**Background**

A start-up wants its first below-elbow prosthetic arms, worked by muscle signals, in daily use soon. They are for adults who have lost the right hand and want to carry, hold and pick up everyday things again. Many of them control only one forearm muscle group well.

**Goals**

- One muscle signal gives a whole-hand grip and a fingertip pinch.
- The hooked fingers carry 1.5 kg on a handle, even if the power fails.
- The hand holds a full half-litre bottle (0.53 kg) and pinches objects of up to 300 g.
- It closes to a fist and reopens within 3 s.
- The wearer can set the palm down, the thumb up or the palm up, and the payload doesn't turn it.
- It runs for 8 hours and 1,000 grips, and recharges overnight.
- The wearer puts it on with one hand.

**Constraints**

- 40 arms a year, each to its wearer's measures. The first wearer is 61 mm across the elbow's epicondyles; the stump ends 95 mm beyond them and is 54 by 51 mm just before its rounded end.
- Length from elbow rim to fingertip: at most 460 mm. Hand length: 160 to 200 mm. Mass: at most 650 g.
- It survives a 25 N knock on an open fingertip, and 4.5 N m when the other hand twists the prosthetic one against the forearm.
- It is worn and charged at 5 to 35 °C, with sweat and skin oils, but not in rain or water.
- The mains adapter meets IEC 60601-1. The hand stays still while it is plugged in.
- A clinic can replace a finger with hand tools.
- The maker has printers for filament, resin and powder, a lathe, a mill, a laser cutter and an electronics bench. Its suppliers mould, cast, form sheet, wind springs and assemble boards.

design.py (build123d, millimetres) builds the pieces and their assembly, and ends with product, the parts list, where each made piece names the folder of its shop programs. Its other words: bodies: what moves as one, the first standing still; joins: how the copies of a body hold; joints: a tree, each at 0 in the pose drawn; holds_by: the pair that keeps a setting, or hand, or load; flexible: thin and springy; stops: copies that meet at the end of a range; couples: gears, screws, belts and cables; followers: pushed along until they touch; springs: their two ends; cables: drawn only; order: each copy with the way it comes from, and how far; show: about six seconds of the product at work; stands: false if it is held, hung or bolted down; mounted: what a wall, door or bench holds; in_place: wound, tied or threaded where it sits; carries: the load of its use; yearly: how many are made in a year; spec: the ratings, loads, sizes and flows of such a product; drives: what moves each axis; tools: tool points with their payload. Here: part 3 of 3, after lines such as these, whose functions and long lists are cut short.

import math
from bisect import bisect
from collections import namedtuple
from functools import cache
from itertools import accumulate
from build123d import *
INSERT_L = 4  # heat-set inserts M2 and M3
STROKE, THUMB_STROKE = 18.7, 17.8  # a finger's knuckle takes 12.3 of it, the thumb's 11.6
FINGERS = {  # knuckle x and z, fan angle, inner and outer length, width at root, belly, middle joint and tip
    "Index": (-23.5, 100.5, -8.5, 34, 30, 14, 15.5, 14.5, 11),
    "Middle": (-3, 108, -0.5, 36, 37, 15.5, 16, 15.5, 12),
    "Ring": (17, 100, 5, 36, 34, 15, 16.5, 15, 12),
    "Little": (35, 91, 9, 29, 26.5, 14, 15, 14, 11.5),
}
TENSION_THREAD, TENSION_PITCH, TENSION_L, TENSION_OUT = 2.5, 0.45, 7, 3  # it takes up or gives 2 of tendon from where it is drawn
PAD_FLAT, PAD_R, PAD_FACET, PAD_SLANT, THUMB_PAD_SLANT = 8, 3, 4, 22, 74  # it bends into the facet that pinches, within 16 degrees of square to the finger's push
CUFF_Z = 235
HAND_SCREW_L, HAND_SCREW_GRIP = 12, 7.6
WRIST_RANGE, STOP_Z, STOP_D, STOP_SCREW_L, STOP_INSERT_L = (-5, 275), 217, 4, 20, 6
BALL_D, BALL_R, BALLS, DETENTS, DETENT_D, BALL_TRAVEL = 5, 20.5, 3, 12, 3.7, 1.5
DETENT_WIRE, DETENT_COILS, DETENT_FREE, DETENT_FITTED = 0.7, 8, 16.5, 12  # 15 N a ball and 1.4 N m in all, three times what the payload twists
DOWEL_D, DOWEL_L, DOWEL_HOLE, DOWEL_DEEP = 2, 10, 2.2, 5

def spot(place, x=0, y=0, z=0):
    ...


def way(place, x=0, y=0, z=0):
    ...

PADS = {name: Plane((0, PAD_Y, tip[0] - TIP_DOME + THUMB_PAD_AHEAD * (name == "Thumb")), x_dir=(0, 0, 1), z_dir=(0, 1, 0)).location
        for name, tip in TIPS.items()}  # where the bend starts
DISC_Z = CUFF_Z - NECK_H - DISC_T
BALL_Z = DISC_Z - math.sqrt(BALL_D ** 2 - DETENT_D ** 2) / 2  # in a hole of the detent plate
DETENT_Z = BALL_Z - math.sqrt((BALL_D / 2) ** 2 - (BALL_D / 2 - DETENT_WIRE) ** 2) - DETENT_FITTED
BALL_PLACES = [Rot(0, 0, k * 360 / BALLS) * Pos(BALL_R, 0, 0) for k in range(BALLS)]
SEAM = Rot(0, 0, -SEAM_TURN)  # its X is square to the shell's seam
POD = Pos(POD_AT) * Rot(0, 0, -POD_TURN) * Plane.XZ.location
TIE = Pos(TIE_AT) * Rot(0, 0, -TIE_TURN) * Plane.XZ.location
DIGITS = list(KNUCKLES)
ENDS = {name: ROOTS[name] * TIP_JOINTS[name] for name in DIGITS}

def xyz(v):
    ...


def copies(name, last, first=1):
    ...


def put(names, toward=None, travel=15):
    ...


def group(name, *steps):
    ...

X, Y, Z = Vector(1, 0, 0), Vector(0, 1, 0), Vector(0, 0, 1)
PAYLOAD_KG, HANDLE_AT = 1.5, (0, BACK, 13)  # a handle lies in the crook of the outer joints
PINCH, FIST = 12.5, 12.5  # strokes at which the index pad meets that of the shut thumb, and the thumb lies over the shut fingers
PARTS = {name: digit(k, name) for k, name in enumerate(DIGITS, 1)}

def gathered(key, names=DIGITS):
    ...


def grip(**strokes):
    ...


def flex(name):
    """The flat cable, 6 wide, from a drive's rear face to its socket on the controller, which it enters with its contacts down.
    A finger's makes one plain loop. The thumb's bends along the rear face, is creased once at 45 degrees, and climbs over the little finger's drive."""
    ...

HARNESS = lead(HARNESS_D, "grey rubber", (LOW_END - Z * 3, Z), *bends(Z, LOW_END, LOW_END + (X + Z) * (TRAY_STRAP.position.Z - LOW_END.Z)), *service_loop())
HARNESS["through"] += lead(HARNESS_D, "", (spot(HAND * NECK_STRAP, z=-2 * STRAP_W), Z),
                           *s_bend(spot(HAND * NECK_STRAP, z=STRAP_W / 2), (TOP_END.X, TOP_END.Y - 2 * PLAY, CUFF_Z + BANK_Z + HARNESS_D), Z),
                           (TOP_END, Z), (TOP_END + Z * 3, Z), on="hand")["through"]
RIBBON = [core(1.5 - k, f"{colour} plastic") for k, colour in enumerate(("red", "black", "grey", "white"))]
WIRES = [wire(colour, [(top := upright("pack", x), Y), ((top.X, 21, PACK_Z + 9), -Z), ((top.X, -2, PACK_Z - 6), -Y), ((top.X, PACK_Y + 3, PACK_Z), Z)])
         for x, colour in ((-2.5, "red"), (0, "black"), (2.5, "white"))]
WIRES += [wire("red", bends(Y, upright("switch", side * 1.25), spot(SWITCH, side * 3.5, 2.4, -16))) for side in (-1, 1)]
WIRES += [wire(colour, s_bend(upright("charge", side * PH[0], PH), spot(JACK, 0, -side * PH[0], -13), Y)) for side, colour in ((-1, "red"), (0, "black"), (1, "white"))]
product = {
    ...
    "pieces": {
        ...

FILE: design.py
        **{name: {"bought": f"{kind} plug with crimp contacts", "finish": "white plastic", "material": "PA6", "grams": grams} for name, kind, grams in (
            ("Pack plug", "JST XH 3-way", 0.4), ("Switch plug", "JST XH 2-way", 0.3), ("Charge plug", "JST PH 3-way", 0.2),
            ("Harness plug", "Molex Pico-Lock 7-way", 0.3), ("Ribbon plug", "JST SH 4-way", 0.1))},
        "Tendon nut": {"bought": f"ISO4032 M{TENSION_THREAD}", "finish": "stainless steel"},
        "Detent ball": {"bought": f"BALL {BALL_D}"},
        "Shell dowel": {"bought": f"ISO2338 {DOWEL_D}x{DOWEL_L}", "finish": "stainless steel"},
        "Sensor screw": {"bought": "ISO7380 M3x8", "finish": "blackened steel"},
        "Shell screw": {"bought": "ISO7380 M3x6", "finish": "blackened steel"},
        "Stop screw": {"bought": f"ISO7380 M{STOP_D}x{STOP_SCREW_L}", "finish": "stainless steel"},
        "Palm screw": {"bought": f"ISO7380 M3x{HAND_SCREW_L}", "finish": "stainless steel"},
        **{name: {"bought": "ISO7380 M3x8"} for name in ("Tray screw", "Retainer screw")},  # bought with a nylon locking patch, as are the stop and palm screws
        "Controller screw": {"bought": "ISO7045 M2x8"},
        "Power board screw": {"bought": "ISO7045 M2x10"},
        **{name: {"bought": f"INSERT M3x{INSERT_L}"} for name in ("Socket insert", "Seat insert", "Neck insert", "Cover insert")},
        "Stop insert": {"bought": f"INSERT M{STOP_D}x{STOP_INSERT_L}"},
        **{name: {"bought": f"INSERT M2x{INSERT_L}"} for name in ("Palm insert", "Tray insert")},
    },
    "bodies": {
        "forearm": ["Thumb side shell-1"],
        "hand": ["Palm-1", "Hand cover-1", "Wrist neck-1", "Detent plate-1", "Wrist retainer-1", "Actuator clamp-1", "Controller board-1", "Harness plug-2", "Cable tie-2",
                 *copies("Neck insert", 5), *copies("Retainer screw", 3), *copies("Cover insert", 4), *copies("Palm screw", 6), *copies("Palm insert", 4), *copies("Controller screw", 4),
                 *gathered("on hand")],
        **{f"ball {k}": [f"Detent ball-{k}"] for k in range(1, BALLS + 1)},
        **{key: names for name in DIGITS for key, names in PARTS[name]["bodies"].items()},
    },
    # Plugs hold by the latches and contacts of their sockets, and have no join
    "joins": [
        # The knurled inserts are melted in with a hot tip, not pressed cold
        *[[insert, host, "press"] for name, count, host in (("Socket insert", 4, "Socket-1"), ("Seat insert", 2, "Wrist seat-1"), ("Stop insert", 1, "Wrist seat-1"),
          ("Neck insert", 5, "Wrist neck-1"), ("Cover insert", 4, "Hand cover-1"), ("Palm insert", 4, "Palm-1"), ("Tray insert", 4, "Battery tray-1")) for insert in copies(name, count)],
        *[[name, "Thumb side shell-1", "glue"] for name in copies("Shell dowel", 4) + copies("Light pipe", 2)],
        *[[name, "Sensor board-1", "solder"] for name in [*copies("Skin contact", 2), "Reference contact-1"]],
        ["Main switch-1", "Thumb side shell-1", "snap"], ["Foam pad-1", "Battery pack-1", "glue"], ["Detent plate-1", "Wrist neck-1", "glue"],
        ["Cable tie-1", "Battery tray-1", "tie"], ["Cable tie-2", "Wrist neck-1", "tie"], ["Blanking plug-1", "Thumb side shell-1", "press"], *gathered("joins")],
    "joints": [
        {"name": "wrist", "type": "hinge", "on": "forearm", "moves": "hand", "at": [0, 0, DISC_Z], "axis": [0, 0, 1], "range": list(WRIST_RANGE),
         "holds_by": ["Detent ball-1", "Detent plate-1"]},
        *[{"name": f"detent {k}", "type": "slide", "on": "forearm", "moves": f"ball {k}", "at": xyz(spot(place, z=BALL_Z)), "axis": [0, 0, 1], "range": [-BALL_TRAVEL, 0]}
          for k, place in enumerate(BALL_PLACES, 1)],
        *gathered("joints")],
    "stops": [{"joint": "wrist", "at": at, "between": ["Wrist neck-1", "Stop screw-1"]} for at in WRIST_RANGE] + gathered("stops"),
    "couples": gathered("couples"),
    "followers": [{"joint": f"detent {k}", "between": [f"Detent ball-{k}", "Detent plate-1"], "toward": 1} for k in range(1, BALLS + 1)],
    "springs": [{"copy": f"Detent spring-{k}", "from": ["forearm", xyz(spot(place, z=DETENT_Z))], "to": [f"ball {k}", xyz(spot(place, z=DETENT_Z + DETENT_FITTED))]}
                for k, place in enumerate(BALL_PLACES, 1)] + gathered("springs"),
    "drives": gathered("drives"),
    "tools": [{"on": "Palm-1", "at": [5, 28, CUFF_Z + 90], "payload_kg": PAYLOAD_KG}, *gathered("tools")],  # the same load, on the palm or shared among the digits
    # Rails. Pack, 7.4 V, 3 A: two wires to the power board, then a fuse and the main switch, which is the stop and cuts everything.
    # 6 V, 3 A: step-down converter on the power board, through two pairs of the harness to the controller; five stalled drives draw 2.75 A.
    # 3.3 V, 20 mA, from the 6 V: one regulator on the power board for the muscle amplifier, one on the controller for the processor and the potentiometers.
    # Each drive: one DRV8837 bridge (1.8 A) for its motor and one analogue input for its potentiometer, on a five-way flat cable.
    # The processor cuts a drive as soon as its rod stalls, and the lead screw holds the grip; there are no brakes.
    # Muscle sensor: four-way ribbon to the power board's second stage. Signal and reference then take a wire each of the harness to two analogue inputs,
    # whose difference is free of the motors' return current; while it clips or hums, as with a lifted contact, the grip is kept. The seventh wire reports the pack's voltage.
    # Charge jack, 15 V, 0.8 A, from a medical adapter (IEC 60601-1, two means of patient protection): it feeds the power board's charger, which bears 32 V
    # and either polarity, gives the pack 8.4 V and 0.5 A, and stops outside 0 to 45 C by the thermistor on the pack's third wire.
    # The adapter's plug links the jack's third pin to its minus. This link and the adapter's voltage, each by itself, hold the converter off,
    # and with it the drives and the muscle sensor.
    # Charge lamp, fed by the adapter: amber while it charges, green when full, blue-green on a temperature stop or bad pack, dark with a dead adapter.
    # Status lamp, by a comparator on the power board: green while on, red under 6.9 V. The trimmer beside it sets the muscle gain, 380 to 2900.
    # The controller's sounder tells a change of grip, a lifted contact and a low pack; under 6.4 V the hand still opens but closes no more.
    "cables": [HARNESS, *RIBBON, *WIRES, *[flex(name) for name in DIGITS], *gathered("cables")],
    "order": [
        group("tray", put("Battery tray-1"), put(copies("Tray insert", 4), Y, 6)),
        group("neck", put("Wrist neck-1"), put("Detent plate-1", -Z, 22), put(copies("Neck insert", 2), Y, 6), put(copies("Neck insert", 5, 3), -Z, 6)),
        group("wrist", put("Wrist seat-1"), put(copies("Seat insert", 2), -Z, 6), put("Stop insert-1", Y, 8), put(copies("Detent spring", BALLS), Z),
              put(copies("Detent ball", BALLS), Z, 6), put("@neck", Z, 25), put("Wrist retainer-1", -Z, 6), put(copies("Retainer screw", 3), -Z, 10),
              put("@tray", -Z, 10), put(copies("Tray screw", 2), -Z, 10), put("Battery pack-1", Y, 30), put("Foam pad-1", Y, 25), put("Battery lid-1", Y, 8),
              put("Power board-1", Y, 8), put(copies("Power board screw", 4), Y, 12), put("Pack plug-1", Y, 8), put("Harness plug-1", Z, 5), put("Ribbon plug-1", -X, 5),
              {"put": copies("Cable tie", 2), "in_place": "tied"}),
        put("Thumb side shell-1"), put("Main switch-1", Y, 20), put("Charge jack-1", Y), put("Jack nut-1", -Y, 10), put(copies("Shell dowel", 4), way(SEAM, x=1), 8),
        put("@wrist", way(SEAM, x=1), 70), put(["Switch plug-1", "Charge plug-1"], Y, 8),
        put("Finger side shell-1", way(SEAM, x=1), 50), put("Gold ring-1", Z, 40), put("Stop screw-1", Y, 22),
        put([*copies("Light pipe", 2), "Blanking plug-1"], Y, 28),
        group("socket", put("Socket-1"), put(copies("Socket insert", 2), way(POD, z=1), 6), put(copies("Socket insert", 4, 3), way(TIE, z=1), 6)),
        put("@socket", -Z, 125), put(copies("Shell screw", 2), way(TIE, z=1), 8),
        group("sensor", put("Sensor board-1"), put([*copies("Skin contact", 2), "Reference contact-1"], way(POD, z=-1), 5), put("Ribbon plug-2", Z, 5),
              put("Sensor gasket-1", way(POD, z=-1), 12)),
        put("@sensor", way(POD, z=1), 12), put("Sensor cover-1", way(POD, z=1), 8), put(copies("Sensor screw", 2), way(POD, z=1), 14),
        group("hand", put("Palm-1"), put(copies("Palm insert", 4), -Y, 6), *gathered("drive steps", ["Thumb", *FINGERS]),
              put("Actuator clamp-1", -Y, 6), put("Controller board-1", -Y, 6), put(copies("Controller screw", 4), -Y, 10),
              *gathered("steps", ["Middle", "Ring", "Index", "Little", "Thumb"])),
        put("@hand", Z, 20), put(copies("Palm screw", 6, 5), Y, 16), {"put": ["Harness plug-2"], "path": [[0, 0, -2.5], [0, -10, 0]]},
        group("cover", put("Hand cover-1"), put(copies("Cover insert", 4), Y, 6)),
        put("@cover", -Y, 30), put(copies("Palm screw", 4), Y, 20)],
    "show": [
        {"move": grip(index=STROKE, middle=STROKE, ring=STROKE, little=STROKE, thumb=FIST), "seconds": 1.3}, {"move": {"wrist": 180}, "seconds": 1},
        {"move": grip(thumb=FIST), "seconds": 1.3}, {"move": grip(index=PINCH / 2, thumb=THUMB_STROKE), "seconds": 0.6},
        {"move": grip(index=PINCH, thumb=THUMB_STROKE), "seconds": 0.5}, {"move": {"wrist": 90}, "seconds": 0.6}, {"move": grip() | {"wrist": 0}, "seconds": 1.8}],
    "carries": [{"on": ["Palm-1"], "newtons": 15, "way": [0, 1, 0]}],
    "stands": False,
    "mounted": ["Socket-1"],  # worn on the stump
    "spec": {"grams": 590,
             "size": [None, None, 416], "volts": 7.4, "run_hours": 8,  # the drives draw current only while they move: a thousand grips take under 1 Ah
             "work": gathered("work"),
             "loads": [{"joint": "wrist", "newton_metres": 4.5},  # the other hand, against the stop
                       {"on": "Middle tip-1", "newtons": 25, "way": [0, -1, 0], "at": xyz(spot(ENDS["Middle"] * PADS["Middle"], -PAD_FLAT / 2))}]},  # a knock on an open finger
}
